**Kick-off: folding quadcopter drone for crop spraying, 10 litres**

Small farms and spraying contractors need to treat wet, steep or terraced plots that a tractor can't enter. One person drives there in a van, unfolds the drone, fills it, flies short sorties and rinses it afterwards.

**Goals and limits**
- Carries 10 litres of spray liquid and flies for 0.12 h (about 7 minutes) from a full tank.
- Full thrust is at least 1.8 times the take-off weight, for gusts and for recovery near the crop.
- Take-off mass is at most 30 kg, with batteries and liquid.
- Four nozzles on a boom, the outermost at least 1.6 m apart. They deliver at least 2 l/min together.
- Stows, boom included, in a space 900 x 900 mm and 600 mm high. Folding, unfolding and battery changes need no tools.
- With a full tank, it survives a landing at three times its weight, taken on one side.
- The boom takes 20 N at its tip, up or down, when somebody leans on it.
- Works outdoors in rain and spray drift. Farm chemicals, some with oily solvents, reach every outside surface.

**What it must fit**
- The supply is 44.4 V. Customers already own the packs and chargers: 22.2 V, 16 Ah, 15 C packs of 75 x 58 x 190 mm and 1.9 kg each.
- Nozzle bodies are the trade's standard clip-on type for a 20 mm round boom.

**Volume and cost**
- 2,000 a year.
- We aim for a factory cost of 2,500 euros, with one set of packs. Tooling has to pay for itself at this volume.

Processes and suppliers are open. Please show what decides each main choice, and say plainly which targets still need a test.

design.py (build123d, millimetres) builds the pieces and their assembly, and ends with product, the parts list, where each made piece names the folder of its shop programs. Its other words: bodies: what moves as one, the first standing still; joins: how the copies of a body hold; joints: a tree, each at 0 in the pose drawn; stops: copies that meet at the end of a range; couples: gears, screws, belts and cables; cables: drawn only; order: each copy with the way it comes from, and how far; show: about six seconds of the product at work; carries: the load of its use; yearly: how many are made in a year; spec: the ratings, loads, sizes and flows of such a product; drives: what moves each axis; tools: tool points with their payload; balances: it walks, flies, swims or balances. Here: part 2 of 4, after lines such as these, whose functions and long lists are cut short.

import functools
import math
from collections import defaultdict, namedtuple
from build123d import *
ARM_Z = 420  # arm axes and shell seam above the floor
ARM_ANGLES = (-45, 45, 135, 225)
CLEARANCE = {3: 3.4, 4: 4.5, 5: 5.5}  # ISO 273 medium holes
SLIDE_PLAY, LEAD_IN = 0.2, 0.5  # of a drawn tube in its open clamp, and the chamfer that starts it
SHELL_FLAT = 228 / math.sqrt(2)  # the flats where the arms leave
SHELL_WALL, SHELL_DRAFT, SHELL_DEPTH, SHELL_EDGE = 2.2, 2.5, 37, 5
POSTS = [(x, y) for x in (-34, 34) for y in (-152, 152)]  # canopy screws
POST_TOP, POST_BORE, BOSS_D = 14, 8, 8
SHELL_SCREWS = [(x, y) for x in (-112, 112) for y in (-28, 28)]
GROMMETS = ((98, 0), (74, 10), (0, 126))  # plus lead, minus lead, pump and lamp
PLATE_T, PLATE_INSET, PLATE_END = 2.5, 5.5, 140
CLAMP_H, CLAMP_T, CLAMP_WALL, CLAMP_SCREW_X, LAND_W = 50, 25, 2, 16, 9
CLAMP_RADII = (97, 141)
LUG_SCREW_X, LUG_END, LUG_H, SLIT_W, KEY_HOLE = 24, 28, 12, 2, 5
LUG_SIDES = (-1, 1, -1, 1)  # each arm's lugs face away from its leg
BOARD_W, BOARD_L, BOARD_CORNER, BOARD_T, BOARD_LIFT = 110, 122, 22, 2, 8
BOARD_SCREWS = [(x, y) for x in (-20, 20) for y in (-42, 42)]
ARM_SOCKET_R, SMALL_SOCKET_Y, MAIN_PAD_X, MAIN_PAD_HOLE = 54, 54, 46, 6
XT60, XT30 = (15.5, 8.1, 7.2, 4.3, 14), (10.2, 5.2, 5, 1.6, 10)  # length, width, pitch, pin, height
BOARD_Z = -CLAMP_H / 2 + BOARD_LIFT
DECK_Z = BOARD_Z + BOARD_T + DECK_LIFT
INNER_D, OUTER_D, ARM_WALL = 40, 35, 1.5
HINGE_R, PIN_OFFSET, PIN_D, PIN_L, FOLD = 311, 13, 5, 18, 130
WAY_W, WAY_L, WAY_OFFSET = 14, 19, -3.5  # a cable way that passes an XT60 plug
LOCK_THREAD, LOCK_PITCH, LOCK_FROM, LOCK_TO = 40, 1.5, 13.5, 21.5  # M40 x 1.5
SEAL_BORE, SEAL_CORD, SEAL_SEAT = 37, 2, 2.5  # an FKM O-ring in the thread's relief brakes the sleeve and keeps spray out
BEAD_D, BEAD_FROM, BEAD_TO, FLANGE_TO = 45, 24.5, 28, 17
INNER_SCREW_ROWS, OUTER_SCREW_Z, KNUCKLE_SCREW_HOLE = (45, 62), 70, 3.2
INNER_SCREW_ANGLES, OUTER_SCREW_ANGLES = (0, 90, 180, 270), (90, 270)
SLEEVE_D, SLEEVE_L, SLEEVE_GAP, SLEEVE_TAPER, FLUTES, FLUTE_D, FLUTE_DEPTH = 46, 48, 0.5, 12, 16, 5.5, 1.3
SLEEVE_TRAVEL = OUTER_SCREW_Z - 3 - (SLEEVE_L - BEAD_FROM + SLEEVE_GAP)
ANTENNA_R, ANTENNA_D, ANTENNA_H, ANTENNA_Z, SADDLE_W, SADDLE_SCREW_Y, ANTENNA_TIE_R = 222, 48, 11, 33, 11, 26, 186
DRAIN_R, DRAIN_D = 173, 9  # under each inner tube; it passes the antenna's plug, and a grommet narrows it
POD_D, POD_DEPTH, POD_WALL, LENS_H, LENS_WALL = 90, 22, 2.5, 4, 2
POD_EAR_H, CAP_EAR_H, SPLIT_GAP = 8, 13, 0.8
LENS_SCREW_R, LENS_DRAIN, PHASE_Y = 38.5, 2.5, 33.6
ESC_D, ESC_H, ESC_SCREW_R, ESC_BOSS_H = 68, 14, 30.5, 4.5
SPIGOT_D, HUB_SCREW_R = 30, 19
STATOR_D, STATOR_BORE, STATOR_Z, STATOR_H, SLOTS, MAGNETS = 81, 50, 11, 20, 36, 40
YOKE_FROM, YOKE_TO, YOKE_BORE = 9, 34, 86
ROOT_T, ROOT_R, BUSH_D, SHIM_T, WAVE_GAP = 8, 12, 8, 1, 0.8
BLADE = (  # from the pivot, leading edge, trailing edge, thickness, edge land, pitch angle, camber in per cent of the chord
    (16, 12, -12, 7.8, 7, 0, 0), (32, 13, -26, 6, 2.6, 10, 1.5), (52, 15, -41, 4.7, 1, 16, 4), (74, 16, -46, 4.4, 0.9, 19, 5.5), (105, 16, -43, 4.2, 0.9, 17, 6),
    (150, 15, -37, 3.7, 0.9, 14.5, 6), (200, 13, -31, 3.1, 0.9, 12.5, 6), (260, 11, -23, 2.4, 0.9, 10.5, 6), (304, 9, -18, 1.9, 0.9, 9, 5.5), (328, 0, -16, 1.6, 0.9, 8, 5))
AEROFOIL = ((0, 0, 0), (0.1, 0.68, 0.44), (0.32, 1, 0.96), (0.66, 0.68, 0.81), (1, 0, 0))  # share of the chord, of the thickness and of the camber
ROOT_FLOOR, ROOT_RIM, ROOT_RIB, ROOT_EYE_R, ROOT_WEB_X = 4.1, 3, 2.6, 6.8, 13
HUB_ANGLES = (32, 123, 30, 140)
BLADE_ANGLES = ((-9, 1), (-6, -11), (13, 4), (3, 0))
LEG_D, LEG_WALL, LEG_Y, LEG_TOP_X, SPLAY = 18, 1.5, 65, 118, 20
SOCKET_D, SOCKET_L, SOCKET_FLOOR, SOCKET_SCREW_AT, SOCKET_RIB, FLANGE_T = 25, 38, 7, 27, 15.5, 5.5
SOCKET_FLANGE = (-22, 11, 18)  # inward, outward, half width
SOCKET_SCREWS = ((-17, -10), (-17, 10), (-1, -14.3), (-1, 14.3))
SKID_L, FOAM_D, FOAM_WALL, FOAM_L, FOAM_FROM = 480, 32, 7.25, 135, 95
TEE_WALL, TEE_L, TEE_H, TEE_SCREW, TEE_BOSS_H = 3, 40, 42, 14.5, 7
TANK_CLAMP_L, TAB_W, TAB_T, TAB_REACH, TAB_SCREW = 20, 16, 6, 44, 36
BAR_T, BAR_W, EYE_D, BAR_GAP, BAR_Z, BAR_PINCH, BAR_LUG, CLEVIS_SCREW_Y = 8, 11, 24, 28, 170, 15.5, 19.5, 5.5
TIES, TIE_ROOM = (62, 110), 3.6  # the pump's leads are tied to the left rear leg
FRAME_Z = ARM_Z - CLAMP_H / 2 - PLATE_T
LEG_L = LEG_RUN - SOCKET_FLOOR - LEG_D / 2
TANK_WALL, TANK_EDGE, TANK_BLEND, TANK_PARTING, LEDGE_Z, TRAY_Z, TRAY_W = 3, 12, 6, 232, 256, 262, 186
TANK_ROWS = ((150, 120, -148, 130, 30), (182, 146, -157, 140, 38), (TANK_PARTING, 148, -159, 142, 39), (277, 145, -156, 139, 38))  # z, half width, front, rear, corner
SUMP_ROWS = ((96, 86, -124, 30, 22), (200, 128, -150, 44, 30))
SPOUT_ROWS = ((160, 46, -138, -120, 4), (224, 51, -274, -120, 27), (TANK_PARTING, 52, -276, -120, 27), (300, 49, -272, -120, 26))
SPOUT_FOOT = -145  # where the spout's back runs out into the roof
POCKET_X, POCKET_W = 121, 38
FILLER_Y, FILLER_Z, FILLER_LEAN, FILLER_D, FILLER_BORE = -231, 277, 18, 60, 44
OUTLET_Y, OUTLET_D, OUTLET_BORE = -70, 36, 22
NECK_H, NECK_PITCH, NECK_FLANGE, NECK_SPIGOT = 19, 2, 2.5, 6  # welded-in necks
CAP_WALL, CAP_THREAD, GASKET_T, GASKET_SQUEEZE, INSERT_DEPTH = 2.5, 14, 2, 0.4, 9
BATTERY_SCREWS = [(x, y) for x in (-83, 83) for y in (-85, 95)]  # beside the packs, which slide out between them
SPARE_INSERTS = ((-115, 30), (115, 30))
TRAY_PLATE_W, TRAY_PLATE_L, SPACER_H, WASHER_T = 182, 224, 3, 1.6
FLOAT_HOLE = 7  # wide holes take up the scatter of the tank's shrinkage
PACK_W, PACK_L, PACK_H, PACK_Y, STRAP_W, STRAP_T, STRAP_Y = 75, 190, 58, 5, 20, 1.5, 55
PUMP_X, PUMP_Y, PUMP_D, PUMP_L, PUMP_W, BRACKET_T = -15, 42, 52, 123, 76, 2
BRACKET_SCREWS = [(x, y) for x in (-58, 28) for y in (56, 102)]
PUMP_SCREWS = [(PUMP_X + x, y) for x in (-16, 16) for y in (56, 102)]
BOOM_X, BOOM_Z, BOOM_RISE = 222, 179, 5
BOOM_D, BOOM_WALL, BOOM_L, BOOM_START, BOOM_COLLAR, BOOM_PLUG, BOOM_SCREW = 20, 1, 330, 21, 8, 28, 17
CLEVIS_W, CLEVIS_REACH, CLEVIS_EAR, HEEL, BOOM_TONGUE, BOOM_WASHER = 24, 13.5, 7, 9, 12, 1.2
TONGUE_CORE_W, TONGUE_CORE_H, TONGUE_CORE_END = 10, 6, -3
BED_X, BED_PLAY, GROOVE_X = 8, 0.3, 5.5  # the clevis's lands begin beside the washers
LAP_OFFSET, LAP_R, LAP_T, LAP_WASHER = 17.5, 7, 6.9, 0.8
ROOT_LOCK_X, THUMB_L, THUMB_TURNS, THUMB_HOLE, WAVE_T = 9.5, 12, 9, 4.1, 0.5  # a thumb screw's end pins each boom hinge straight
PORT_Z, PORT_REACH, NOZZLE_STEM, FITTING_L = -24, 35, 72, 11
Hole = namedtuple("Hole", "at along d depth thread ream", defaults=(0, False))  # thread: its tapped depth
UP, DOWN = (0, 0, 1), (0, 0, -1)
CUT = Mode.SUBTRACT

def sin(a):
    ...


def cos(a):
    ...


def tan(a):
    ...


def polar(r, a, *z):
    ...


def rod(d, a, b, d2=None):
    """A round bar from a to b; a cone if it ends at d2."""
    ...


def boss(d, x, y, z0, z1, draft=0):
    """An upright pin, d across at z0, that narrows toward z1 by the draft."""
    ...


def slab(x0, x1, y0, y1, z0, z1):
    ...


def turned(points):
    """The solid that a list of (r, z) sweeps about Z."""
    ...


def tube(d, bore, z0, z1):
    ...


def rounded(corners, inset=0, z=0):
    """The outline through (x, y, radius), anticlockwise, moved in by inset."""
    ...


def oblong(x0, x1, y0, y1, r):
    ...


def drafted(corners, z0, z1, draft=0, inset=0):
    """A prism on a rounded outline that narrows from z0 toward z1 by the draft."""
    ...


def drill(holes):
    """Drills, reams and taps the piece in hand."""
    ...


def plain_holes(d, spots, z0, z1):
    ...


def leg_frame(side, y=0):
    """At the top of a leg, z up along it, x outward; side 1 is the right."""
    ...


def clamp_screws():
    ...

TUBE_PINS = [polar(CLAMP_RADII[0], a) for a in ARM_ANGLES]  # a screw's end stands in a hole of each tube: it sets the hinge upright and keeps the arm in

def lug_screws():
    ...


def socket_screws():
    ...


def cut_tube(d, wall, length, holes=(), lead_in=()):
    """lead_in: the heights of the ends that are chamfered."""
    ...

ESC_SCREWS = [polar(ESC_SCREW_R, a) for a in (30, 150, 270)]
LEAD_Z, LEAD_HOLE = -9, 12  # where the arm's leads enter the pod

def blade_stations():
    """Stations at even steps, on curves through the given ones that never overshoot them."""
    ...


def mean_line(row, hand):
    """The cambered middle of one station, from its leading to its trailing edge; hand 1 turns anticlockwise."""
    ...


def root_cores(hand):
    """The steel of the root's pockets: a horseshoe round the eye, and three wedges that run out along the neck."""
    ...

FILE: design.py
def blade(hand):
    sections = []
    for row in blade_stations():
        thick, land = row[3:5]
        faces = [[middle + Vector(0, 0, way * (land + (thick - land) * full) / 2) for middle, (_, full, _) in zip(mean_line(row, hand), AEROFOIL)] for way in (1, -1)]
        back, belly = (Edge.make_spline(points, parameters=[0, 0.17, 0.38, 0.68, 1]) for points in faces)
        sections.append(Wire([back, Edge.make_line(faces[0][-1], faces[1][-1]), belly.reversed(), Edge.make_line(faces[1][0], faces[0][0])]))
    with BuildPart() as piece:
        add(Solid.make_loft(sections))
        for way in (1, -1):
            add(drafted([(-ROOT_R - 0.05, -ROOT_R - 0.05, ROOT_R), (BLADE[0][0] + 0.5, -ROOT_R - 0.05, 0), (BLADE[0][0] + 0.5, ROOT_R + 0.05, 0), (-ROOT_R - 0.05, ROOT_R + 0.05, ROOT_R)], 0, way * ROOT_T / 2, 1, 0.05))
        plain_holes(BUSH_D + 0.2, [(0, 0)], -ROOT_T, ROOT_T)
        add(root_cores(hand) & Pos(0, 0, ROOT_FLOOR) * piece.part, mode=CUT)
    return piece.part


def make_blade_ccw():
    return blade(1)


def make_blade_cw():
    return blade(-1)


# ---------------------------------------------------------------- Landing gear
LEVEL = Rot(0, SPLAY, 0)  # the horizontal, seen from a leg
PLUMB = (-sin(SPLAY), 0, -cos(SPLAY))
LEG_SOCKET_HOLES = [*(Hole(tuple((LEVEL * Pos(x, y, 0)).position), PLUMB, 3, 10, 8) for x, y in SOCKET_SCREWS),
                    Hole((0, 0, -SOCKET_L), UP, LEG_D + SLIDE_PLAY, SOCKET_L - SOCKET_FLOOR, ream=True),
                    Hole((0, SOCKET_RIB, -SOCKET_SCREW_AT), (0, -1, 0), CLEARANCE[4], 9), Hole((0, 0, -SOCKET_SCREW_AT), (0, -1, 0), 4, SOCKET_RIB + 2, SOCKET_RIB + 2)]


def under_level(depth=60):
    """All that lies up to depth below the horizontal through a leg's origin."""
    return LEVEL * slab(-80, 80, -80, 80, -depth, 0)


def leaning(x0, x1, half, r, thick):
    """A horizontal flange whose sides run along the leg, with draft."""
    return drafted(oblong(x0 * cos(SPLAY), x1 * cos(SPLAY), -half, half, r), 20, -20, 1, -20 * tan(1)) & under_level(thick)


def make_leg_socket(blank=False):
    with BuildPart() as socket:
        add(boss(SOCKET_D + 0.6, 0, 0, 6, -SOCKET_L, 0.8))
        add(drafted(oblong(-4, 4, -SOCKET_RIB, SOCKET_RIB, 1.5), 6, -SOCKET_L + 4, 0.8))
        add(under_level(), mode=Mode.INTERSECT)
        add(leaning(*SOCKET_FLANGE, 3, FLANGE_T))
        add(boss(LEG_D - 0.6, 0, 0, -SOCKET_L, 6, 1.6), mode=CUT)
        if not blank:
            drill(LEG_SOCKET_HOLES)
    return socket.part


LEG_HOLES = [Hole((0, LEG_D / 2, SOCKET_SCREW_AT - SOCKET_FLOOR), (0, -1, 0), CLEARANCE[4], LEG_D + 1)]
SKID_HOLES = [Hole((LEG_D / 2, 0, SKID_L / 2 + y), (-1, 0, 0), CLEARANCE[3], LEG_D + 1) for y in (-LEG_Y, LEG_Y)]


def make_leg():
    return cut_tube(LEG_D, LEG_WALL, LEG_L, LEG_HOLES, [0, LEG_L])


def make_skid():
    return cut_tube(LEG_D, LEG_WALL, SKID_L, SKID_HOLES)


def make_foam_sleeve():
    return cut_tube(FOAM_D, FOAM_WALL, FOAM_L)


def make_tee_half():
    """The skid runs along x, the leg along y."""
    seam, d = SPLIT_GAP / 2, LEG_D + 2 * TEE_WALL
    with BuildPart() as half:
        add(rod(d, (-TEE_L, 0, 0), (TEE_L, 0, 0)))
        add(rod(d - 0.4, (0, 0, 0), (0, 2 * TEE_H, 0)))
        add(drafted(oblong(-TEE_L / 2, TEE_L / 2, -d, TEE_H, 0), seam, d, 1), mode=Mode.INTERSECT)
        add(drafted([(-TEE_L / 2 + 0.5, 0, 0), (TEE_L / 2 - 0.5, 0, 0), (TEE_L / 2 - 0.5, TEE_SCREW + 4, 4), (9, TEE_H - 8, 0), (-9, TEE_H - 8, 0), (-TEE_L / 2 + 0.5, TEE_SCREW + 4, 4)], seam, seam + 3, 1))
        add([boss(9, x, TEE_SCREW, seam, TEE_BOSS_H, 1) for x in (-TEE_SCREW, TEE_SCREW)])
        add(boss(8, 0, 0, d / 2 + 0.2, d / 2 - 2, -1))
        add([rod(LEG_D, (-TEE_L, 0, 0), (TEE_L, 0, 0)), rod(LEG_D, (0, 5, 0), (0, 2 * TEE_H, 0))], mode=CUT)
        plain_holes(CLEARANCE[3], [(-TEE_SCREW, TEE_SCREW), (0, 0), (TEE_SCREW, TEE_SCREW)], 0, d)
    return half.part


PINCH_AT, PINCH_W, CAST_SLIT = (LEG_D / 2 + 5.5, -13), 12, 2.5
TANK_CLAMP_HOLES = [Hole((0, 0, -TANK_CLAMP_L), UP, LEG_D + SLIDE_PLAY, TANK_CLAMP_L + 6, ream=True), Hole(tuple((LEVEL * Pos(-TAB_SCREW, 0, 0)).position), PLUMB, CLEARANCE[4], TAB_T + 1),
                    Hole((PINCH_AT[0], PINCH_W / 2, PINCH_AT[1]), (0, -1, 0), CLEARANCE[3], PINCH_W / 2), Hole((PINCH_AT[0], 0, PINCH_AT[1]), (0, -1, 0), 3, PINCH_W / 2 + 2, PINCH_W / 2 + 2)]


def make_tank_clamp(blank=False):
    with BuildPart() as clamp:
        add(boss(SOCKET_D + 0.4, 0, 0, 6, -TANK_CLAMP_L, 1))
        add(drafted(oblong(0, PINCH_AT[0] + 4.5, -PINCH_W / 2 - 0.2, PINCH_W / 2 + 0.2, 1.5), 6, -TANK_CLAMP_L, 0.6))
        add(under_level(), mode=Mode.INTERSECT)
        add(leaning(-TAB_REACH, 0, TAB_W / 2, 5, TAB_T))
        add(drafted(oblong(0, 30, -CAST_SLIT / 2, CAST_SLIT / 2, 0), -TANK_CLAMP_L, 6, 0.8), mode=CUT)
        if blank:
            add(boss(LEG_D - 0.6, 0, 0, -TANK_CLAMP_L, 6, 1.5), mode=CUT)
        else:
            drill(TANK_CLAMP_HOLES)
    return clamp.part


BAR_PINCHES = (-LEG_Y - BAR_PINCH, LEG_Y + BAR_PINCH)
BOOM_BAR_HOLES = [hole for y in BAR_PINCHES for hole in (
    Hole((BAR_W / 2, y, BAR_T / 2), (-1, 0, 0), CLEARANCE[3], BAR_W / 2), Hole((0, y, BAR_T / 2), (-1, 0, 0), 3, BAR_W / 2 + 2, BAR_W / 2 + 2))]


BAR_EYES, BAR_SLIT = ((0, -LEG_Y), (0, LEG_Y)), (LEG_Y + LEG_D / 2 - 2, LEG_Y + BAR_LUG + 2)
BAR_SCREWS = ((0, -CLEVIS_SCREW_Y), (0, CLEVIS_SCREW_Y))


def bar_outline():
    with BuildSketch() as outline:
        RectangleRounded(BAR_W, 2 * (LEG_Y + BAR_LUG), 1)
        with Locations(*BAR_EYES):
            Circle(EYE_D / 2)
        fillet([v for v in outline.vertices() if abs(abs(v.X) - BAR_W / 2) < 0.01 and abs(v.Y) < LEG_Y], 5.5)
        fillet([v for v in outline.vertices() if abs(abs(v.X) - BAR_W / 2) < 0.01 and LEG_Y < abs(v.Y) < LEG_Y + EYE_D / 2], 2.6)
    return outline.sketch


def make_boom_bar():
    """Two eyes for 18 mm legs, 130 apart, slit through to the bar's ends."""
    with BuildPart() as bar:
        with BuildSketch():
            add(bar_outline())
            with Locations((0, sum(BAR_SLIT) / 2), (0, -sum(BAR_SLIT) / 2)):
                SlotCenterToCenter(BAR_SLIT[1] - BAR_SLIT[0], SLIT_W, rotation=90, mode=CUT)
        extrude(amount=BAR_T)
        plain_holes(LEG_D + SLIDE_PLAY, BAR_EYES, 0, BAR_T)
        plain_holes(CLEARANCE[3], BAR_SCREWS, 0, BAR_T)
        drill(BOOM_BAR_HOLES)
    return bar.part


# ---------------------------------------------------------------- Boom
def along_leg(z):
    return Pos(0, 0, (z - FRAME_Z) / cos(SPLAY))


def boom_frame(side):
    """At the root pivot, x along the boom."""
    return Pos(side * BOOM_X, 0, BOOM_Z) * Rot(0, 0, 90 - 90 * side) * Rot(0, -BOOM_RISE, 0)


BAR_SEAT = boom_frame(1).inverse() * leg_frame(1) * along_leg(BAR_Z)  # between the bars, seen from the boom
FORK_GAP, FORK_PLAY = BOOM_TONGUE / 2 + BOOM_WASHER, 0.5
CLEVIS_TOP = FORK_GAP + CLEVIS_EAR
# The pivot screw's head runs in the upper ear and presses the tongue on the lower one through a wave washer. It is screwed into that ear, and the nut jams it there.
CLEVIS_HOLES = [*(Hole(tuple((BAR_SEAT * Pos(0, y, BAR_GAP / 2)).position), tuple(-Plane(BAR_SEAT).z_dir), CLEARANCE[3], BAR_GAP + 1) for y in (-CLEVIS_SCREW_Y, CLEVIS_SCREW_Y)),
                Hole((0, 0, CLEVIS_TOP), DOWN, 8.7, CLEVIS_EAR + 1), Hole((0, 0, -FORK_GAP), DOWN, 5, CLEVIS_EAR + 3, CLEVIS_EAR + 3),
                Hole((ROOT_LOCK_X, 0, CLEVIS_TOP), DOWN, 4, CLEVIS_EAR + 3, CLEVIS_EAR + 2)]


def clevis_section():
    """The extrusion's outline, in x and z. The boom turns on its washers; pressed up or down, its tongue bears on the lands beside them."""
    ear, back, roof = CLEVIS_TOP, -HEEL - 0.15, FORK_GAP + FORK_PLAY
    bed, land = -BOOM_TONGUE / 2 - BED_PLAY, BOOM_TONGUE / 2 + FORK_PLAY
    post = [(BAR_SEAT * Pos(x * BAR_W / 2, 0, z * BAR_GAP / 2)).position for x, z in ((1, 1), (-1, 1), (-1, -1), (1, -1))]
    return rounded([*((p.X, p.Z, 0.6) for p in post), (back - 6, -ear, 4), (CLEVIS_REACH, -ear, 2), (CLEVIS_REACH, bed, 0.6), (BED_X + 1, bed, 1), (BED_X, -FORK_GAP, 1),
                    (back, -FORK_GAP, 1), (back, land, 1), (-GROOVE_X - 1, land, 1), (-GROOVE_X, roof, 1), (GROOVE_X, roof, 1), (GROOVE_X + 1, land, 1),
                    (CLEVIS_REACH, land, 0.6), (CLEVIS_REACH, ear, 2), (back - 10, ear, 3)])


def make_boom_clevis():
    with BuildPart() as clevis:
        with BuildSketch(Plane.XZ):
            add(Face(clevis_section()))
        extrude(amount=CLEVIS_W / 2, both=True)
        drill(CLEVIS_HOLES)
    return clevis.part


PLUG_D = BOOM_D - 2 * BOOM_WALL - 0.3


def plug_core(shoulder, way):
    return rod(PLUG_D - 5, (shoulder + way * BOOM_PLUG, 0, 0), (shoulder, 0, 0), PLUG_D - 7)


def tube_plug(face, shoulder):
    """A collar from face to shoulder, and the hollow plug behind it, along x."""
    way = math.copysign(1, shoulder - face)
    end, r = shoulder + way * BOOM_PLUG, BOOM_D / 2
    with BuildPart() as plug:
        add(Rot(0, 90, 0) * turned([(0, face), (r, face), (r, shoulder), (PLUG_D / 2, shoulder), (PLUG_D / 2, end - way), (PLUG_D / 2 - 0.8, end), (0, end)]))
        add(plug_core(shoulder, way), mode=CUT)
        plan = oblong(min(face, end + way), max(face, end + way), -r - 1, r + 1, 0)
        add(drafted(plan, 0, r + 1, 1.5) + drafted(plan, 0, -r - 1, 1.5), mode=Mode.INTERSECT)
    return plug.part


def plug_hole(x):
    return Hole((x, 0, BOOM_D / 2), DOWN, CLEARANCE[3], BOOM_D + 1)


LAP_TOP = LAP_WASHER / 2 + LAP_T
ROOT_KNUCKLE_HOLES = [plug_hole(BOOM_START + BOOM_SCREW), *(Hole((x, 0, BOOM_TONGUE / 2), DOWN, d, BOOM_TONGUE + 1) for x, d in ((0, 5.1), (ROOT_LOCK_X, THUMB_HOLE)))]
BOOM_HINGE_HOLES = [plug_hole(-BOOM_COLLAR - BOOM_SCREW), Hole((0, LAP_OFFSET, LAP_TOP), DOWN, 4, LAP_T + 3, LAP_T + 2), Hole((0, -LAP_OFFSET, -LAP_TOP), UP, THUMB_HOLE, LAP_T + 1)]
BOOM_TUBE_HOLES = [Hole((BOOM_D / 2, 0, z), (-1, 0, 0), CLEARANCE[3], BOOM_D + 1) for z in (BOOM_SCREW, BOOM_L - BOOM_SCREW)]


def tongue_core():
    """The plug's hollow runs on, flat, past the pivot, so that the tongue is a box with even walls."""
    return Plane.YZ * drafted(oblong(-TONGUE_CORE_W / 2, TONGUE_CORE_W / 2, -TONGUE_CORE_H / 2, TONGUE_CORE_H / 2, 2.5), BOOM_START, TONGUE_CORE_END, 2)


def make_boom_knuckle(blank=False):
    """Its square heel meets the clevis when the boom is straight, its flank when it is folded."""
    face = BOOM_START - 2.5
    tongue = [(-HEEL, -HEEL, 1), (face + 1, -HEEL, 0), (face + 1, HEEL, 0), (-HEEL, HEEL, HEEL)]
    with BuildPart() as piece:
        add(tube_plug(face, BOOM_START))
        add([drafted(tongue, 0, z, 2) for z in (BOOM_TONGUE / 2, -BOOM_TONGUE / 2)])
        add(tongue_core(), mode=CUT)
        if not blank:
            drill(ROOT_KNUCKLE_HOLES)
    return piece.part


def lap_ear(side, z0, z1, draft):
    """Side 1 is the upper ear, toward +y; side -1 the lower one, toward -y."""
    with BuildPart() as ear:
        add(boss(2 * LAP_R, 0, side * LAP_OFFSET, side * z0, side * z1, draft))
        add(drafted(oblong(-BOOM_COLLAR + 0.2, -0.2, *sorted((4 * side, side * LAP_OFFSET)), 0), side * z0, side * z1, draft))
    return ear.part


def make_boom_hinge_half(blank=False):
    """Two of them, face to face, lap on both sides of the tube: the pivot behind, the thumb screw in front. The upper ear is tapped."""
    with BuildPart() as half:
        add(tube_plug(0, -BOOM_COLLAR))
        add([lap_ear(side, LAP_WASHER / 2, LAP_TOP, 1.5) for side in (1, -1)])
        add(drafted(oblong(-2, 2, LAP_OFFSET, LAP_OFFSET + LAP_R, 0), LAP_WASHER / 2, LAP_WASHER / 2 + 2.4, 0.5))  # land for the gate
        if not blank:
            drill(BOOM_HINGE_HOLES)
    return half.part


def make_boom_tube():
    return cut_tube(BOOM_D, BOOM_WALL, BOOM_L, BOOM_TUBE_HOLES)


# ---------------------------------------------------------------- Tank
TAB_SCREWS = [(side * (LEG_TOP_X + (FRAME_Z - LEDGE_Z) * tan(SPLAY) - TAB_SCREW), y) for side in (1, -1) for y in (-LEG_Y, LEG_Y)]
INSERT_SEATS = [*((x, y, LEDGE_Z, 1) for x, y in TAB_SCREWS), *((x, y, TRAY_Z, -1) for x, y in BATTERY_SCREWS), *((x, y, TANK_ROWS[0][0], 1) for x, y in BRACKET_SCREWS),
                *((x, y, TANK_ROWS[-1][0], -1) for x, y in SPARE_INSERTS)]  # x, y, face, way in
FILLER, OUTLET = Pos(0, FILLER_Y, FILLER_Z) * Rot(FILLER_LEAN, 0, 0), Pos(0, OUTLET_Y, SUMP_ROWS[0][0]) * Rot(180, 0, 0)
TANK_HOLES = [Hole(tuple(seat.position), tuple(-Plane(seat).z_dir), bore + NECK_SPIGOT, 2 * TANK_WALL) for seat, bore in ((FILLER, FILLER_BORE), (OUTLET, OUTLET_BORE))]


def tank_block(rows, inset, *planes):
    """An eight-sided lump through rows with rounded edges, so far inside its skin."""
    levels = [[Vector(s * x, y, z) for s in (1, -1) for x, y in ((w - c, front), (w, front + c), (w, rear - c), (w - c, rear))[::s]] for z, w, front, rear, c in rows]
    sides = [Plane(low[k], z_dir=(low[k] - low[k - 1]).cross(high[k] - low[k])) for low, high in zip(levels, levels[1:]) for k in range(8)]
    with BuildPart() as lump:
        add(slab(-300, 300, -400, 300, rows[0][0] + TANK_EDGE, rows[-1][0] - TANK_EDGE))
        for plane in (*sides, *planes):
            split(bisect_by=plane.offset(-TANK_EDGE), keep=Keep.BOTTOM)
        offset(amount=TANK_EDGE - inset, kind=Kind.ARC)
    return lump.part


def recess(corners, floor, mouth, draft, inset):
    """The steel that forms a recess in the tank, grown by inset."""
    way = math.copysign(1, mouth - floor)
    with BuildPart() as steel:
        add(drafted(corners, floor - way * inset, mouth, -draft, inset * (tan(draft) - 1 / cos(draft))))
        fillet(steel.faces().sort_by(Axis.Z)[0 if way > 0 else -1].edges(), 2 + inset)
    return steel.part


def leg_pockets(inset=0):
    pocket = recess(oblong(POCKET_X, 200, -POCKET_W / 2, POCKET_W / 2, 10), LEDGE_Z, 120, 3, inset)
    return [Rot(0, 0, a) * Pos(0, y, 0) * pocket for a in (0, 180) for y in (-LEG_Y, LEG_Y)]


def tank_body(inset):
    """The tank as a solid, so far inside its skin."""
    with BuildPart() as tank:
        add(tank_block(TANK_ROWS, inset))
        spout_back = Plane(Pos(0, SPOUT_FOOT, TANK_ROWS[-1][0]) * Rot(-FILLER_LEAN, 0, 0))
        for lump in (tank_block(SUMP_ROWS, inset), tank_block(SPOUT_ROWS, inset, Plane(FILLER), spout_back)):
            add(lump)
            fillet(tank.edges(Select.NEW), TANK_BLEND + inset)
        for steel in (recess(oblong(-TRAY_W / 2, TRAY_W / 2, -112, 200, 14), TRAY_Z, 290, 20, inset), leg_pockets(inset)):
            add(steel, mode=CUT)
            fillet(tank.edges(Select.NEW), TANK_BLEND - inset)
        for x, y, z, way in INSERT_SEATS:
            pin = Plane((x, y, z), z_dir=(0, 0, way)) * boss(5 + 2 * inset, 0, 0, -1, INSERT_DEPTH + inset)
            add(pin.fillet(inset, pin.edges().filter_by(GeomType.CIRCLE).sort_by(Axis.Z)[::way][-1:]) if inset else pin, mode=CUT)
    return tank.part


def make_tank():
    with BuildPart() as tank:
        add(tank_body(0))
        add(tank_body(TANK_WALL), mode=CUT)
        add([rod(h.d, h.at, Vector(h.at) + Vector(h.along) * h.depth) for h in TANK_HOLES], mode=CUT)
    return tank.part


CAP_ROOM = GASKET_T - GASKET_SQUEEZE
CAP_DEPTH, CAP_STEP, CAP_RELIEF, CAP_MINOR = CAP_THREAD + CAP_ROOM, 0.2, 4.2, 1.1 * NECK_PITCH
CAP_GROOVE, GASKET_LIP = 0.6, 0.4  # beyond the thread's radius: the gasket snaps into the thread's relief and stays in its cap
VENT_HOLE, VENT_PORT, VENT_PORT_R, VENT_SKIRT = 4, 1.5, 4.2, 13  # the umbrella valve's stem, its air ports and its skirt
ELBOW_THREAD, ELBOW_PITCH, ELBOW_BOSS = 13.16, 1.337, 9  # G1/4 for the elbow


def screw_cap(d, ribs, blank):
    """Its ceiling at z = 0, its mouth down."""
    r, core = d / 2, (d - CAP_MINOR) / 2
    inside = [(core - 0.2, -CAP_DEPTH)] if blank else [(core - 0.4, -CAP_STEP), (r + CAP_GROOVE, -CAP_STEP), (r + CAP_GROOVE, -CAP_RELIEF), (r, -CAP_RELIEF), (r, -CAP_DEPTH)]
    with BuildPart() as cap:
        add(turned([(0, 0), (core - 0.4, 0), *inside, (r + CAP_WALL + 0.3, -CAP_DEPTH), (r + CAP_WALL, CAP_WALL - 1), (r + CAP_WALL - 1, CAP_WALL), (0, CAP_WALL)]))
        with PolarLocations(r + CAP_WALL, ribs):
            add(boss(2.8, 0, 0, -CAP_DEPTH, 0, 1.5))
    return cap.part


def make_filler_cap(blank=False):
    with BuildPart() as cap:
        add(screw_cap(FILLER_D, 24, blank))
        plain_holes(VENT_HOLE, [(0, 0)], 0, CAP_WALL)
        plain_holes(VENT_PORT, [polar(VENT_PORT_R, a) for a in (45, 135, 225, 315)], 0, CAP_WALL)
    return cap.part


def make_outlet_cap(blank=False):
    with BuildPart() as cap:
        add(screw_cap(OUTLET_D, 16, blank))
        add(boss(ELBOW_THREAD + 6, 0, 0, 0, ELBOW_BOSS, 1))
        add(boss(ELBOW_THREAD - 1.8, 0, 0, 0, ELBOW_BOSS, 1) if blank else boss(ELBOW_THREAD, 0, 0, 0, ELBOW_BOSS), mode=CUT)
    return cap.part


FILLER_GASKET, OUTLET_GASKET = (FILLER_D + 2 * GASKET_LIP, FILLER_BORE + 5.4), (OUTLET_D + 2 * GASKET_LIP, OUTLET_BORE + 2)


def make_filler_gasket():
    return cut_tube(FILLER_GASKET[0], (FILLER_GASKET[0] - FILLER_GASKET[1]) / 2, GASKET_T)


def make_outlet_gasket():
    return cut_tube(OUTLET_GASKET[0], (OUTLET_GASKET[0] - OUTLET_GASKET[1]) / 2, GASKET_T)


def make_battery_plate():
    with BuildPart() as plate:
        with BuildSketch():
            with Locations((0, PACK_Y)):
                RectangleRounded(TRAY_PLATE_W, TRAY_PLATE_L, 8)
            with Locations(*((x, PACK_Y + y) for x in (-PACK_W - 2, PACK_W + 2) for y in (-STRAP_Y, STRAP_Y))):
                SlotOverall(STRAP_W + 6, 4, rotation=90, mode=CUT)
            for way in (1, -1):  # herringbone vents
                with Locations((way * 34, PACK_Y)), GridLocations(1, 20, 1, 8):
                    SlotOverall(50, 6, rotation=way * 30, mode=CUT)
        extrude(amount=PLATE_T)
        plain_holes(FLOAT_HOLE, BATTERY_SCREWS, 0, PLATE_T)
    return plate.part


def make_pump_bracket():
    (x0, y0), (x1, y1) = BRACKET_SCREWS[0], BRACKET_SCREWS[-1]
    with BuildPart() as bracket:
        with BuildSketch():
            with Locations(((x0 + x1) / 2, (y0 + y1) / 2)):
                RectangleRounded(x1 - x0 + 16, y1 - y0 + 16, 8)
                with GridLocations(x1 - x0 - 10, 1, 2, 1):
                    SlotOverall(y1 - y0 - 18, 10, rotation=90, mode=CUT)
                RectangleRounded(36, y1 - y0 - 18, 6, mode=CUT)
        extrude(amount=BRACKET_T)
        plain_holes(CLEARANCE[4], PUMP_SCREWS, 0, BRACKET_T)
        plain_holes(FLOAT_HOLE, BRACKET_SCREWS, 0, BRACKET_T)
    return bracket.part


# ---------------------------------------------------------------- Bought parts
def hexagon(across, z0, z1):
    return drafted([polar(across / math.sqrt(3), a, 0) for a in range(0, 360, 60)], z0, z1)


def make_screw(name):
    standard, d, length = SCREWS[name]
    head, high = {"ISO4762": {3: (5.5, 3), 4: (7, 4), 5: (8.5, 5)}, "ISO7380": {3: (5.7, 1.65), 4: (7.6, 2.2), 5: (9.5, 2.75)}}[standard][d]
    key = {"ISO4762": {3: 2.5, 4: 3, 5: 4}, "ISO7380": {3: 2, 4: 2.5, 5: 3}}[standard][d]
    crown = [(head / 2, 0.9 * high), (0.45 * head, high)] if standard == "ISO4762" else [(head / 2, 0.15 * high), (0.43 * head, 0.5 * high), (0.62 * key, high)]
    with BuildPart() as screw:
        add(turned([(0, -length), (0.39 * d, -length), (d / 2, 0.12 * d - length), (d / 2, 0), (head / 2, 0), *crown, (0, high)]))
        add(hexagon(key, 0.4 * high, high), mode=CUT)
    return screw.part


def make_lock_nut(d):
    across, body, high = {3: (5.5, 2.4, 4), 4: (7, 3.2, 5), 5: (8, 4.7, 6.2)}[d]
    with BuildPart() as nut:
        add(hexagon(across, 0, body))
        add(boss(0.94 * across, 0, 0, body, high, 12))
        plain_holes(d, [(0, 0)], 0, high)
    return nut.part


def make_ring(d, bore, thick):
    return cut_tube(d, (d - bore) / 2, thick)


def make_insert(d):
    with BuildPart() as insert:
        add(tube(d + 1, d, -2 * d, 0))
    return insert.part


def make_hinge_pin():
    r, knurl = PIN_D / 2, PIN_D / 2 + 0.04
    with BuildPart() as pin:
        add(turned([(0, 0), (r - 0.4, 0), (r, 0.4), (r, PIN_L - 3.8), (knurl, PIN_L - 3.4), (knurl, PIN_L - 0.4), (r - 0.4, PIN_L), (0, PIN_L)]))
    return pin.part


def make_thumb_screw():
    with BuildPart() as thumb:
        add(turned([(0, -THUMB_L), (1.4, -THUMB_L), (2, 0.6 - THUMB_L), (2, 0), (4, 0), (4, 2.5), (6, 2.5), (6, 6.5), (5.5, 7), (0, 7)]))
        plain_holes(1, [polar(6.2, a) for a in range(0, 360, 20)], 2.5, 7)
    return thumb.part


def make_sleeve_seal():
    with BuildPart() as seal:
        Torus((SEAL_BORE + SEAL_CORD) / 2, SEAL_CORD / 2)
    return seal.part


def make_spacer(length, stud=0):
    with BuildPart() as spacer:
        add(hexagon(5.5, 0, length))
        if stud:
            add(boss(3, 0, 0, 0, -stud))
        plain_holes(3, [(0, 0)], length - BOARD_LIFT, length)
    return spacer.part


def make_grommet(bore_d, hole_d, lip_d, wall):
    bore, neck, lip = bore_d / 2, hole_d / 2, lip_d / 2
    with BuildPart() as grommet:
        add(turned([(bore, -2), (lip - 1, -2), (lip, 0), (neck, 0), (neck, wall), (neck + 0.8, wall), (neck, wall + 2), (bore, wall + 2)]))
    return grommet.part


def make_case(w, length, high, ports=0):
    """A boxed unit with a row of sockets at each end."""
    with BuildPart() as case:
        add(drafted(oblong(-w / 2, w / 2, -length / 2, length / 2, 3), 0, high))
        chamfer(case.faces().sort_by(Axis.Z)[-1].edges(), 1)
        for k in range(ports):
            x = (k - (ports - 1) / 2) * 8
            add([slab(x - 3, x + 3, y - 1, y + 1, high / 2 - 2, high / 2 + 2) for y in (-length / 2, length / 2)], mode=CUT)
    return case.part


def keyed(length, w, z0, z1):
    return drafted([(-length / 2, -w / 5, 0), (w / 3 - length / 2, -w / 2, 0), (length / 2, -w / 2, 0), (length / 2, w / 2, 0), (w / 3 - length / 2, w / 2, 0), (-length / 2, w / 5, 0)], z0, z1)


def make_socket(size):
    length, w, pitch, pin, high = size
    with BuildPart() as socket:
        add(keyed(length, w, 0, high))
        plain_holes(pin, [(-pitch / 2, 0), (pitch / 2, 0)], high / 2, high)
    return socket.part


def make_plug(size):
    """Its face at z = 0; the leads leave sideways."""
    length, w, pitch, pin, high = size
    with BuildPart() as plug:
        add(keyed(length, w, 0, 0.7 * high))
        add([boss(pin, x, 0, 0, 1 - high / 2) for x in (-pitch / 2, pitch / 2)])
    return plug.part


MAIN_LEAD_D, COUPLING_L = 8, 50  # 6 AWG silicone lead


def make_main_coupling():
    with BuildPart() as coupling:
        add(turned([(0, 0), (5, 0), (7, 5), (7, COUPLING_L / 2), (7.6, COUPLING_L / 2), (7.6, COUPLING_L - 5), (5, COUPLING_L), (0, COUPLING_L)]))
    return coupling.part


def make_charge_plug():
    with BuildPart() as plug:
        add(turned([(4, 0), (6, 0), (6, 20), (5, 22), (5, 34), (3.5, 38), (0, 38), (0, 14), (4, 14)]))
    return plug.part


def make_antenna():
    with BuildPart() as puck:
        add(boss(ANTENNA_D, 0, 0, 0, ANTENNA_H))
        fillet(puck.faces().sort_by(Axis.Z)[-1].edges(), 6)
        chamfer(puck.faces().sort_by(Axis.Z)[0].edges(), 2)
    return puck.part


def make_speed_controller():
    with BuildPart() as controller:
        add(boss(ESC_D, 0, 0, 0, -ESC_H))
        plain_holes(2 * HUB_SCREW_R + 10, [(0, 0)], -3, 0)
        plain_holes(LEAD_HOLE + 3, [(0, PHASE_Y)], -3, 0)
        plain_holes(CLEARANCE[3], ESC_SCREWS, -ESC_H, 0)
    return controller.part


def make_stator():
    r, top = STATOR_D / 2, STATOR_Z + STATOR_H
    with BuildPart() as stator:
        with BuildSketch(Plane.XY.offset(STATOR_Z)):
            Circle(r)
            Circle(STATOR_BORE / 2, mode=CUT)
            with PolarLocations(r - 4, SLOTS, 180 / SLOTS):
                Rectangle(10, 1.2, mode=CUT)
        extrude(amount=STATOR_H)
        with BuildSketch(Plane.XY.offset(STATOR_Z - 3.5)):
            with PolarLocations(r - 6.5, SLOTS):
                Rectangle(9, 3.8)
        extrude(amount=top + 3.5 - (STATOR_Z - 3.5))
    return stator.part

def make_magnet_ring():
    with BuildPart() as ring:
        add(tube(POD_D, YOKE_BORE, YOKE_FROM, YOKE_TO))
        with BuildSketch(Plane.XY.offset(STATOR_Z)):
            with PolarLocations(STATOR_D / 2 + 1.75, MAGNETS):
                Rectangle(2.5, 5.4)
        extrude(amount=STATOR_H)
    return ring.part


def make_end_plug(d, wall):
    r, bore = d / 2, d / 2 - wall
    with BuildPart() as plug:
        add(turned([(0, 1.5), (bore - 1.5, 1.5), (bore - 1.5, -11), (bore - 0.5, -11), (bore + 0.25, -10), (bore + 0.25, 0), (r, 0), (r, 2), (r - 1.5, 3.5), (0, 3.5)]))
    return plug.part


def make_pack():
    with BuildPart() as pack:
        add(slab(-PACK_W / 2, PACK_W / 2, -PACK_L / 2, PACK_L / 2, 0, PACK_H))
        fillet(pack.edges(), 3)
        with BuildSketch(*(Plane.XZ.offset(y) for y in (PACK_L / 2 - 1, -PACK_L / 2))):  # the end caps' sunk panels
            with Locations((0, PACK_H / 2)):
                RectangleRounded(PACK_W - 14, PACK_H - 12, 12)
        extrude(amount=1, mode=CUT)
        with BuildSketch(Plane.XZ.offset(PACK_L / 2 - 1)):  # the charge gauge's window
            with Locations((0, PACK_H / 2)):
                SlotOverall(28, 10)
        extrude(amount=0.8)
    return pack.part


def make_strap():
    loop = oblong(-PACK_W, PACK_W, -PLATE_T, PACK_H, 0)
    loop[2:] = [(x, z, 3) for x, z, _ in loop[2:]]
    with BuildPart() as strap:
        with BuildSketch(Plane.XZ):
            add(Face(rounded(loop, -STRAP_T)))
            add(Face(rounded(loop)), mode=CUT)
        extrude(amount=STRAP_W / 2, both=True)
    return strap.part


def make_cable_tie(d):
    """Round a tube and the leads that lie behind it, toward -y."""
    with BuildPart() as tie:
        with BuildSketch():
            with Locations((0, -TIE_ROOM / 2)):
                SlotCenterToCenter(TIE_ROOM, d + 2, rotation=90)
                with Locations((-d / 2 - 2, 0)):
                    Rectangle(3.5, 4)
                SlotCenterToCenter(TIE_ROOM, d, rotation=90, mode=CUT)
        extrude(amount=1.25, both=True)
    return tie.part


def make_neck(d, bore):
    """The tank's skin at z = 0."""
    r, spigot = d / 2, (bore + NECK_SPIGOT) / 2 - 0.1
    with BuildPart() as neck:
        add(turned([(bore / 2, -TANK_WALL), (spigot, -TANK_WALL), (spigot, 0), (r + 2, 0), (r + 2, NECK_FLANGE), (r, NECK_FLANGE), (r, NECK_H), (bore / 2, NECK_H)]))
    return neck.part


def make_strainer():
    r = FILLER_BORE / 2
    with BuildPart() as strainer:
        add(turned([(0, -40), (r - 5, -40), (r - 0.3, 0), (r + 2.5, 0), (r + 2.5, CAP_ROOM - 0.1), (r - 1.3, CAP_ROOM - 0.1), (r - 6, -39), (0, -39)]))
        plain_holes(4, [polar(10, a) for a in range(0, 360, 45)], -40, -39)
    return strainer.part


def make_vent():
    """The cap's ceiling at z = 0. The skirt presses on it from inside: suction lifts it off the ports, liquid shuts it."""
    r, skirt = VENT_HOLE / 2, VENT_SKIRT / 2
    with BuildPart() as valve:
        add(turned([(0, -1.8), (r + 0.5, -1.8), (skirt, -0.3), (skirt, 0.2), (skirt - 0.7, 0.2), (r, -0.9), (r, CAP_WALL), (r + 0.7, CAP_WALL), (r - 0.5, CAP_WALL + 1.5), (0, CAP_WALL + 1.5)]))
    return valve.part


ELBOW_DROP, ELBOW_REACH, METER_Y, PUMP_PORT, HOSE_BEND = 18, 28, 72, (22, -PUMP_D / 2), 30
BARB = 1.08  # a barb stretches its hose so much


def make_outlet_cock():
    """An elbow with an L-bored ball at its corner, shown open; the handle in front turns the ball."""
    with BuildPart() as cock:
        add([boss(ELBOW_THREAD, 0, 0, 0, 8), hexagon(17, -6, 0), boss(20, 0, 0, -6, -ELBOW_DROP - 8), rod(20, (0, 4, -ELBOW_DROP), (0, ELBOW_REACH, -ELBOW_DROP))])
        add([rod(9, (0, -5, -ELBOW_DROP), (0, -14, -ELBOW_DROP)), slab(-14, 14, -17, -12, -ELBOW_DROP - 4, -ELBOW_DROP + 4)])
        add([boss(8, 0, 0, 8, -ELBOW_DROP - 4), rod(7.5, (0, 0, -ELBOW_DROP), (0, 13, -ELBOW_DROP)), rod(12, (0, 12, -ELBOW_DROP), (0, ELBOW_REACH, -ELBOW_DROP))], mode=CUT)
    return cock.part


def make_flow_meter():
    with BuildPart() as meter:
        add([rod(BARB * 8, (0, -30, 0), (0, 30, 0)), rod(12, (0, -19, 0), (0, 19, 0)), boss(34, 0, 0, -10, 14)])
        add(rod(6, (0, -30, 0), (0, 30, 0)), mode=CUT)
    return meter.part


def make_pump():
    """Hangs from z = 0, its head toward -y."""
    y, z = PUMP_PORT
    with BuildPart() as pump:
        add([drafted(oblong(-25, 25, 0, 50, 6), -PUMP_D + 2, -3), rod(PUMP_D - 1, (0, 50, z), (0, PUMP_L, z)), drafted(oblong(-22, 22, 8, 68, 5), -9, 0)])
        add([rod(BARB * 8, (0, y, z), (PUMP_W / 2, y, z)), rod(BARB * 6, (0, y, z), (-PUMP_W / 2, y, z))])
        add([rod(4.5, (-PUMP_W / 2, y, z), (PUMP_W / 2, y, z)), rod(6, (0, y, z), (PUMP_W / 2, y, z))], mode=CUT)
        add([rod(6.1, (0, 32, z), (0, PUMP_L, z)), rod(24, (0, 37.9, z), (0, 48, z)), rod(33, (0, 69.9, z), (0, 110.1, z))], mode=CUT)
        plain_holes(4, [(x - PUMP_X, y - PUMP_Y) for x, y in PUMP_SCREWS], -7, 0)
    return pump.part


def make_pump_rotor():
    z = PUMP_PORT[1]
    with BuildPart() as rotor:
        add([rod(6, (0, 33, z), (0, PUMP_L - 1, z)), rod(17, (0, 39, z + 2), (0, 47, z + 2)), rod(32, (0, 70, z), (0, 110, z))])
    return rotor.part


def make_hose_tee():
    with BuildPart() as tee:
        add([rod(14, (-22, 0, 0), (22, 0, 0)), rod(13.6, (0, 0, 0), (0, 22, 0))])
        add([rod(6, (-22, 0, 0), (22, 0, 0)), rod(5.6, (0, 0, 0), (0, 22, 0)), rod(8, (8, 0, 0), (22, 0, 0))], mode=CUT)
    return tee.part


VALVE_TILT, VALVE_Z = 38, -36


def make_nozzle_body(through):
    """Clamp ring round the boom (x), inlet tube, stem and anti-drip valve; the valve leans toward +x."""
    blind = PORT_REACH if through else 16
    valve = Pos(0, 0, VALVE_Z) * Rot(0, 90 + VALVE_TILT, 0)
    with BuildPart() as body:
        add([rod(29, (-10, 0, 0), (10, 0, 0)), drafted(oblong(-10, 10, -7, 7, 2), 12, 21), rod(9, (0, -10, 15), (0, 13, 15))])
        add([rod(33, (x, 0, 0), (x + 3, 0, 0)) for x in (-10, 7)])  # the ring's rims
        add(drafted(oblong(-5, 5, -4.5, 4.5, 1), 19.6, 21), mode=CUT)
        add([boss(13, 0, 0, -13, VALVE_Z), boss(16, 0, 0, VALVE_Z + 3, -NOZZLE_STEM), boss(18, 0, 0, 6 - NOZZLE_STEM, -NOZZLE_STEM - 8)])
        add(rod(12, (-blind, 0, PORT_Z), (PORT_REACH, 0, PORT_Z)))
        add(valve * turned([(0, 0), (6, 0), (10.5, 12), (10.5, 25), (14, 27), (14, 42), (12, 44), (0, 44)]))
        add([valve * boss(8, *polar(13, a), 30, 44) for a in (45, 135, 225, 315)])
        add([rod(BOOM_D, (-11, 0, 0), (11, 0, 0)), slab(-11, 11, -0.6, 0.6, 0, 14)], mode=CUT)
        add([rod(7, (-blind if through else -5, 0, PORT_Z), (PORT_REACH, 0, PORT_Z)), boss(6, 0, 0, PORT_Z, -NOZZLE_STEM - 8)], mode=CUT)
    return body.part


def make_nozzle_cap():
    """Quick-release cap with its flat fan tip; the stem's end at z = 0."""
    with BuildPart() as cap:
        add(turned([(9, 10), (13.5, 10), (14, 0), (12, -9), (6, -10), (4.5, -14), (0.6, -14), (0.6, -12), (3, -8), (3, 0), (9, 0)]))
        add([drafted(oblong(-1.5, 1.5, y - 4.5, y + 4.5, 1), -15, 8) - boss(20, 0, 0, -20, 12) for y in (-12.5, 12.5)])
        add(slab(-6, 6, -0.5, 0.5, -15, -13), mode=CUT)
    return cap.part


def make_hose_fitting():
    with BuildPart() as fitting:
        add([boss(7, 0, 0, 0, -6), hexagon(11, 0, FITTING_L - 3)])
        add([boss(5, 0, 0, -6, 0), boss(9.5, 0, 0, 2, FITTING_L), boss(8, 0, 0, 0.5, 2), boss(5, 0, 0, 0, 0.5)], mode=CUT)
    return fitting.part


def make_release_collar():
    with BuildPart() as collar:
        add(turned([(4, 2), (4.75, 2), (4.75, FITTING_L - 1), (6, FITTING_L - 1), (6, FITTING_L + 2), (4, FITTING_L + 2)]))
    return collar.part


SCREWS = {  # standard, thread, length; all stainless
    "Frame screw, thread lock": ("ISO7380", 4, 10), "Tank screw, nylon patch": ("ISO7380", 4, 12), "Motor screw, thread lock": ("ISO7380", 4, 10), "Pump screw, thread lock": ("ISO7380", 4, 8),
    "Leg screw, thread lock": ("ISO4762", 4, 30), "Boom hinge screw": ("ISO7380", 4, 22),
    "Knuckle screw, thread lock": ("ISO7380", 3, 5), "Spacer screw, thread lock": ("ISO7380", 3, 6), "Shell screw, nylon patch": ("ISO7380", 3, 8), "Socket screw, thread lock": ("ISO7380", 3, 8),
    "Lens screw, nylon patch": ("ISO7380", 3, 10), "Cross screw": ("ISO7380", 3, 25), "Skid screw": ("ISO7380", 3, 30),
    "Nut screw": ("ISO4762", 3, 10), "Propeller screw, thread lock": ("ISO4762", 3, 10), "Pinch screw, thread lock": ("ISO4762", 3, 12), "Saddle screw": ("ISO4762", 3, 14),
    "Clamp screw, thread lock": ("ISO4762", 3, 20), "Controller screw, thread lock": ("ISO4762", 3, 20), "Tee screw": ("ISO4762", 3, 20), "Clevis screw": ("ISO4762", 3, 50),
    "Retainer screw, thread lock": ("ISO7380", 5, 10), "Blade screw, thread lock": ("ISO7380", 5, 22), "Boom pivot screw": ("ISO4762", 5, 30)}


# ---------------------------------------------------------------- Where each copy goes, in the order of assembly
PLACES, BODIES = defaultdict(list), {"frame": []}
JOINS, ORDER, JOINTS, STOPS, COUPLES, DRIVES, CABLES = [], [], [], [], [], [], []
WORLD, CENTRE = Location(), Pos(0, 0, ARM_Z)


def point(frame, at=(0, 0, 0)):
    return [round(v, 3) for v in (frame * Pos(*at)).position]


def heading(frame, way):
    return [round(v, 5) for v in ((frame * Pos(*way)).position - frame.position).normalized()]


def facing(at, z_dir, x_dir=None):
    return Location(Plane(at, x_dir=x_dir, z_dir=z_dir))


def fit(name, place, way=UP, travel=30, body="frame", steps=ORDER, joined=(), **words):
    """Notes one copy: its place, its body, its joins, and the way it comes from in its own coordinates."""
    PLACES[name].append(place)
    copy = f"{name}-{len(PLACES[name])}"
    BODIES.setdefault(body, []).append(copy)
    JOINS.extend([copy, other, how] for other, how in joined)
    if way is None:  # it comes with the copy before it
        steps[-1]["put"].append(copy)
    else:
        steps.append({"put": [copy], **(words or {"from": heading(place, way), "travel": travel})})
    return copy


def screw(name, frame, at, out=UP, **words):
    return fit(name, frame * facing(at, out), UP, SCREWS[name][2] + 2, **words)


def lock_nut(frame, at, out=DOWN, **words):
    return fit("Lock nut M3", frame * facing(at, out), UP, 8, **words)


def group(name, steps, way, travel):
    ORDER.extend([{"group": name, "steps": steps}, {"put": ["@" + name], "from": way, "travel": travel}])


def hinge(name, on, frame, at=(0, 0, 0), axis=UP, **words):
    JOINTS.append({"name": name, "type": "hinge", "on": on, "moves": name, "at": point(frame, at), "axis": heading(frame, axis), **words})


def lead(d, finish, *stations):
    """A cable or hose through (body, frame, point, direction)."""
    CABLES.append({"d": d, "finish": finish, "through": [[body, point(frame, at), heading(frame, way)] for body, frame, at, way in stations]})


def fixed(frame, *pairs):
    return [("frame", frame, at, way) for at, way in pairs]


ARMS = [CENTRE * Rot(0, 0, a) for a in ARM_ANGLES]
PLATE_TOP, PLATE_UNDER = -CLAMP_H / 2, -CLAMP_H / 2 - PLATE_T
BOARD_TOP = BOARD_Z + BOARD_T
X, BACK_X, Y, BACK_Y = (1, 0, 0), (-1, 0, 0), (0, 1, 0), (0, -1, 0)
POWER_MODULE, RECEIVER, CONTROLLER, LAMP = (52, 34, 15), (44, 26, 13), (46, 70, 15), (22, 18, 8)
POWER_MODULE_Y, RECEIVER_Y, LAMP_Y = -112, 96, 158
SOCKET_SEATS = [*(("Arm", XT60, arm * Pos(ARM_SOCKET_R, 0, BOARD_TOP) * Rot(0, 0, 90)) for arm in ARMS),
                *(("Accessory", XT30, CENTRE * Rot(0, 0, a) * Pos(0, SMALL_SOCKET_Y, BOARD_TOP)) for a in (0, 180))]


def build_centre():
    plate = fit("Lower plate", Pos(0, 0, FRAME_Z))
    for x, y in GROMMETS:
        fit("Plate grommet", Pos(x, y, FRAME_Z), DOWN, 10)
    for arm, side in zip(ARMS, LUG_SIDES):
        for r in CLAMP_RADII:
            fit("Arm clamp", arm * facing((r - side * CLAMP_T / 2, 0, 0), (side, 0, 0), (0, side, 0)), Y)
    for x, y in clamp_screws():
        screw("Frame screw, thread lock", CENTRE, (x, y, PLATE_UNDER), DOWN)
    for x, y in BOARD_SCREWS:
        fit("Board spacer", CENTRE * Pos(x, y, PLATE_TOP))
        screw("Spacer screw, thread lock", CENTRE, (x, y, PLATE_UNDER), DOWN)
    board = fit("Distribution board", CENTRE * Pos(0, 0, BOARD_Z))
    for kind, _, seat in SOCKET_SEATS:
        fit(kind + " socket", seat, joined=[(board, "solder")])
    for x, y in BOARD_SCREWS:
        fit("Deck spacer", CENTRE * Pos(x, y, BOARD_TOP), UP, 8)
    deck = fit("Controller deck", CENTRE * Pos(0, 0, DECK_Z))
    for x, y in BOARD_SCREWS:
        screw("Shell screw, nylon patch", CENTRE, (x, y, DECK_Z + PLATE_T))
    fit("Flight controller", CENTRE * Pos(0, 0, DECK_Z + PLATE_T), joined=[(deck, "glue")])
    fit("Power module", CENTRE * Pos(0, POWER_MODULE_Y, PLATE_TOP), joined=[(plate, "glue")])
    fit("Receiver", CENTRE * Pos(0, RECEIVER_Y, PLATE_TOP), joined=[(plate, "glue")])
    shell = fit("Lower shell", CENTRE, DOWN, 60)
    for x, y in SHELL_SCREWS:
        screw("Nut screw", CENTRE, (x, y, PLATE_UNDER - SHELL_WALL), DOWN)
        lock_nut(CENTRE, (x, y, PLATE_TOP), UP)
    for x, y in GROMMETS:
        fit("Lead grip", CENTRE * Pos(x, y, -SHELL_DEPTH), DOWN, 10)
    fit("Status lamp", CENTRE * Pos(0, LAMP_Y, -SHELL_DEPTH) * Rot(180, 0, 0), joined=[(shell, "glue")])
    for side in (1, -1):
        for y in (-LEG_Y, LEG_Y):
            fit("Leg socket", leg_frame(side, y), PLUMB)
    for x, y in socket_screws():
        screw("Socket screw, thread lock", CENTRE, (x, y, PLATE_TOP))
    for k, arm in enumerate(ARMS):
        fit("Arm collar", arm * facing((SHELL_FLAT, 0, 0), X, Y), Y)
        fit("Inner arm tube", arm * facing((HINGE_R - BEAD_TO, 0, 0), BACK_X, Y), DOWN, 100, joined=[(f"Arm clamp-{2 * k + j}", "clamp") for j in (1, 2)])
        fit("Drain grommet", arm * Pos(DRAIN_R, 0, -INNER_D / 2), DOWN, 6)
    for x, y in lug_screws():
        screw("Clamp screw, thread lock", CENTRE, (x, y, LUG_H))
    fit("Upper plate", CENTRE * Pos(0, 0, CLAMP_H / 2))
    for x, y in TUBE_PINS + clamp_screws():
        screw("Frame screw, thread lock", CENTRE, (x, y, CLAMP_H / 2 + PLATE_T))


def close_body():
    """The leads of drives, antenna and pump are in place: they are plugged in through the hatch, and the canopy goes on."""
    for kind, size, seat in SOCKET_SEATS:
        socket = f"{kind} socket-{len(PLACES[kind + ' plug']) + 1}"
        fit(kind + " plug", seat * Pos(0, 0, size[4]), UP, 10, joined=[(socket, "press")])  # its sprung pins hold it, and it pulls out by hand
    steps = []
    canopy = fit("Canopy", CENTRE, steps=steps)
    for x, y in POSTS:
        fit("Canopy insert", CENTRE * facing((x, y, POST_TOP), DOWN), UP, 8, steps=steps, joined=[(canopy, "press")])  # knurled and melted in
    group("canopy", steps, UP, 50)
    for x, y in POSTS:
        screw("Shell screw, nylon patch", CENTRE, (x, y, POST_TOP - SHELL_WALL), DOWN, path=[[0, 0, -75], [0, math.copysign(150, y), 0]])


def folded_blades(k):
    """Joint values that lay both blades of rotor k back along their arm."""
    n, turn = k + 1, (ARM_ANGLES[k] + 90 - HUB_ANGLES[k] + 90) % 180 - 90
    left = 1 if cos(HUB_ANGLES[k] + turn - ARM_ANGLES[k] - 90) > 0 else -1
    return {f"rotor {n}": turn, f"blade {n}a": 90 * left - BLADE_ANGLES[k][0], f"blade {n}b": -90 * left - BLADE_ANGLES[k][1]}


SLEEVE_BACK = SLEEVE_TRAVEL / LOCK_PITCH * 360


def build_arm(k):
    arm, n = ARMS[k], k + 1
    outer = {"body": f"arm {n}"}
    root = arm * facing((HINGE_R, 0, 0), X, Y)
    inner = fit("Inner knuckle", root, UP, 40, joined=[(f"Inner arm tube-{n}", "glue")])
    for z in INNER_SCREW_ROWS:
        for a in INNER_SCREW_ANGLES:
            screw("Knuckle screw, thread lock", root, polar(INNER_D / 2, a, -z), polar(1, a, 0))
    fit("Sleeve seal", root * Pos(0, 0, -(LOCK_TO + BEAD_FROM) / 2), UP, 32)
    knuckle_copy = fit("Outer knuckle", arm * facing((HINGE_R, 0, 0), BACK_X, Y), DOWN, 15, **outer)
    fit("Hinge pin", arm * Pos(HINGE_R, PIN_OFFSET, -PIN_L / 2), UP, 25, joined=[(inner, "press")])
    fit("Outer arm tube", root * Pos(0, 0, FLANGE_TO), UP, 65, joined=[(knuckle_copy, "glue")], **outer)
    sleeve = fit("Lock sleeve", root * Pos(0, 0, SLEEVE_GAP - BEAD_FROM), UP, 320, body=f"sleeve {n}")
    for a in OUTER_SCREW_ANGLES:
        screw("Knuckle screw, thread lock", root, polar(OUTER_D / 2, a, OUTER_SCREW_Z), polar(1, a, 0), **outer)
    hinge(f"arm {n}", "frame", arm, (HINGE_R, PIN_OFFSET, 0), range=[0, FOLD], after={f"sleeve {n}.turn": SLEEVE_BACK, **folded_blades(k)}, holds_by=[sleeve, inner])
    # The sleeve is a union nut on the inner knuckle's thread. It is off the thread after six turns and then slides back on the outer tube; the couple runs on over the whole travel
    JOINTS.append({"name": f"sleeve {n}", "type": "turn-slide", "on": f"arm {n}", "moves": f"sleeve {n}", "at": point(root), "axis": heading(root, UP),
                   "range": {"slide": [0, SLEEVE_TRAVEL], "turn": [0, SLEEVE_BACK]}})
    COUPLES.append({"follows": f"sleeve {n}.slide", "drive": f"sleeve {n}.turn", "ratio": LOCK_PITCH / 360, "between": [sleeve, inner]})
    STOPS.extend({"joint": f"arm {n}", "at": end, "between": [knuckle_copy, inner]} for end in (0, FOLD))


# The arm's leads snake in both tubes: folding draws 30 mm of them through the hinge. r and offset of each crest
INNER_SLACK = ((100, 12), (140, -12), (180, 12), (220, -12), (HINGE_R - 52, WAY_OFFSET), (HINGE_R - 18, WAY_OFFSET))
OUTER_SLACK = ((HINGE_R + 18, WAY_OFFSET), (HINGE_R + 70, WAY_OFFSET), (420, 9), (460, -9), (500, 9))
# A braided polyester sleeve, held on the leads by heat-shrink at both ends, keeps them off the knuckles' edges: across, height of its axis, reach from the hinge
BRAID_D, BRAID_Z, BRAID_REACH = 9, -0.5, 110
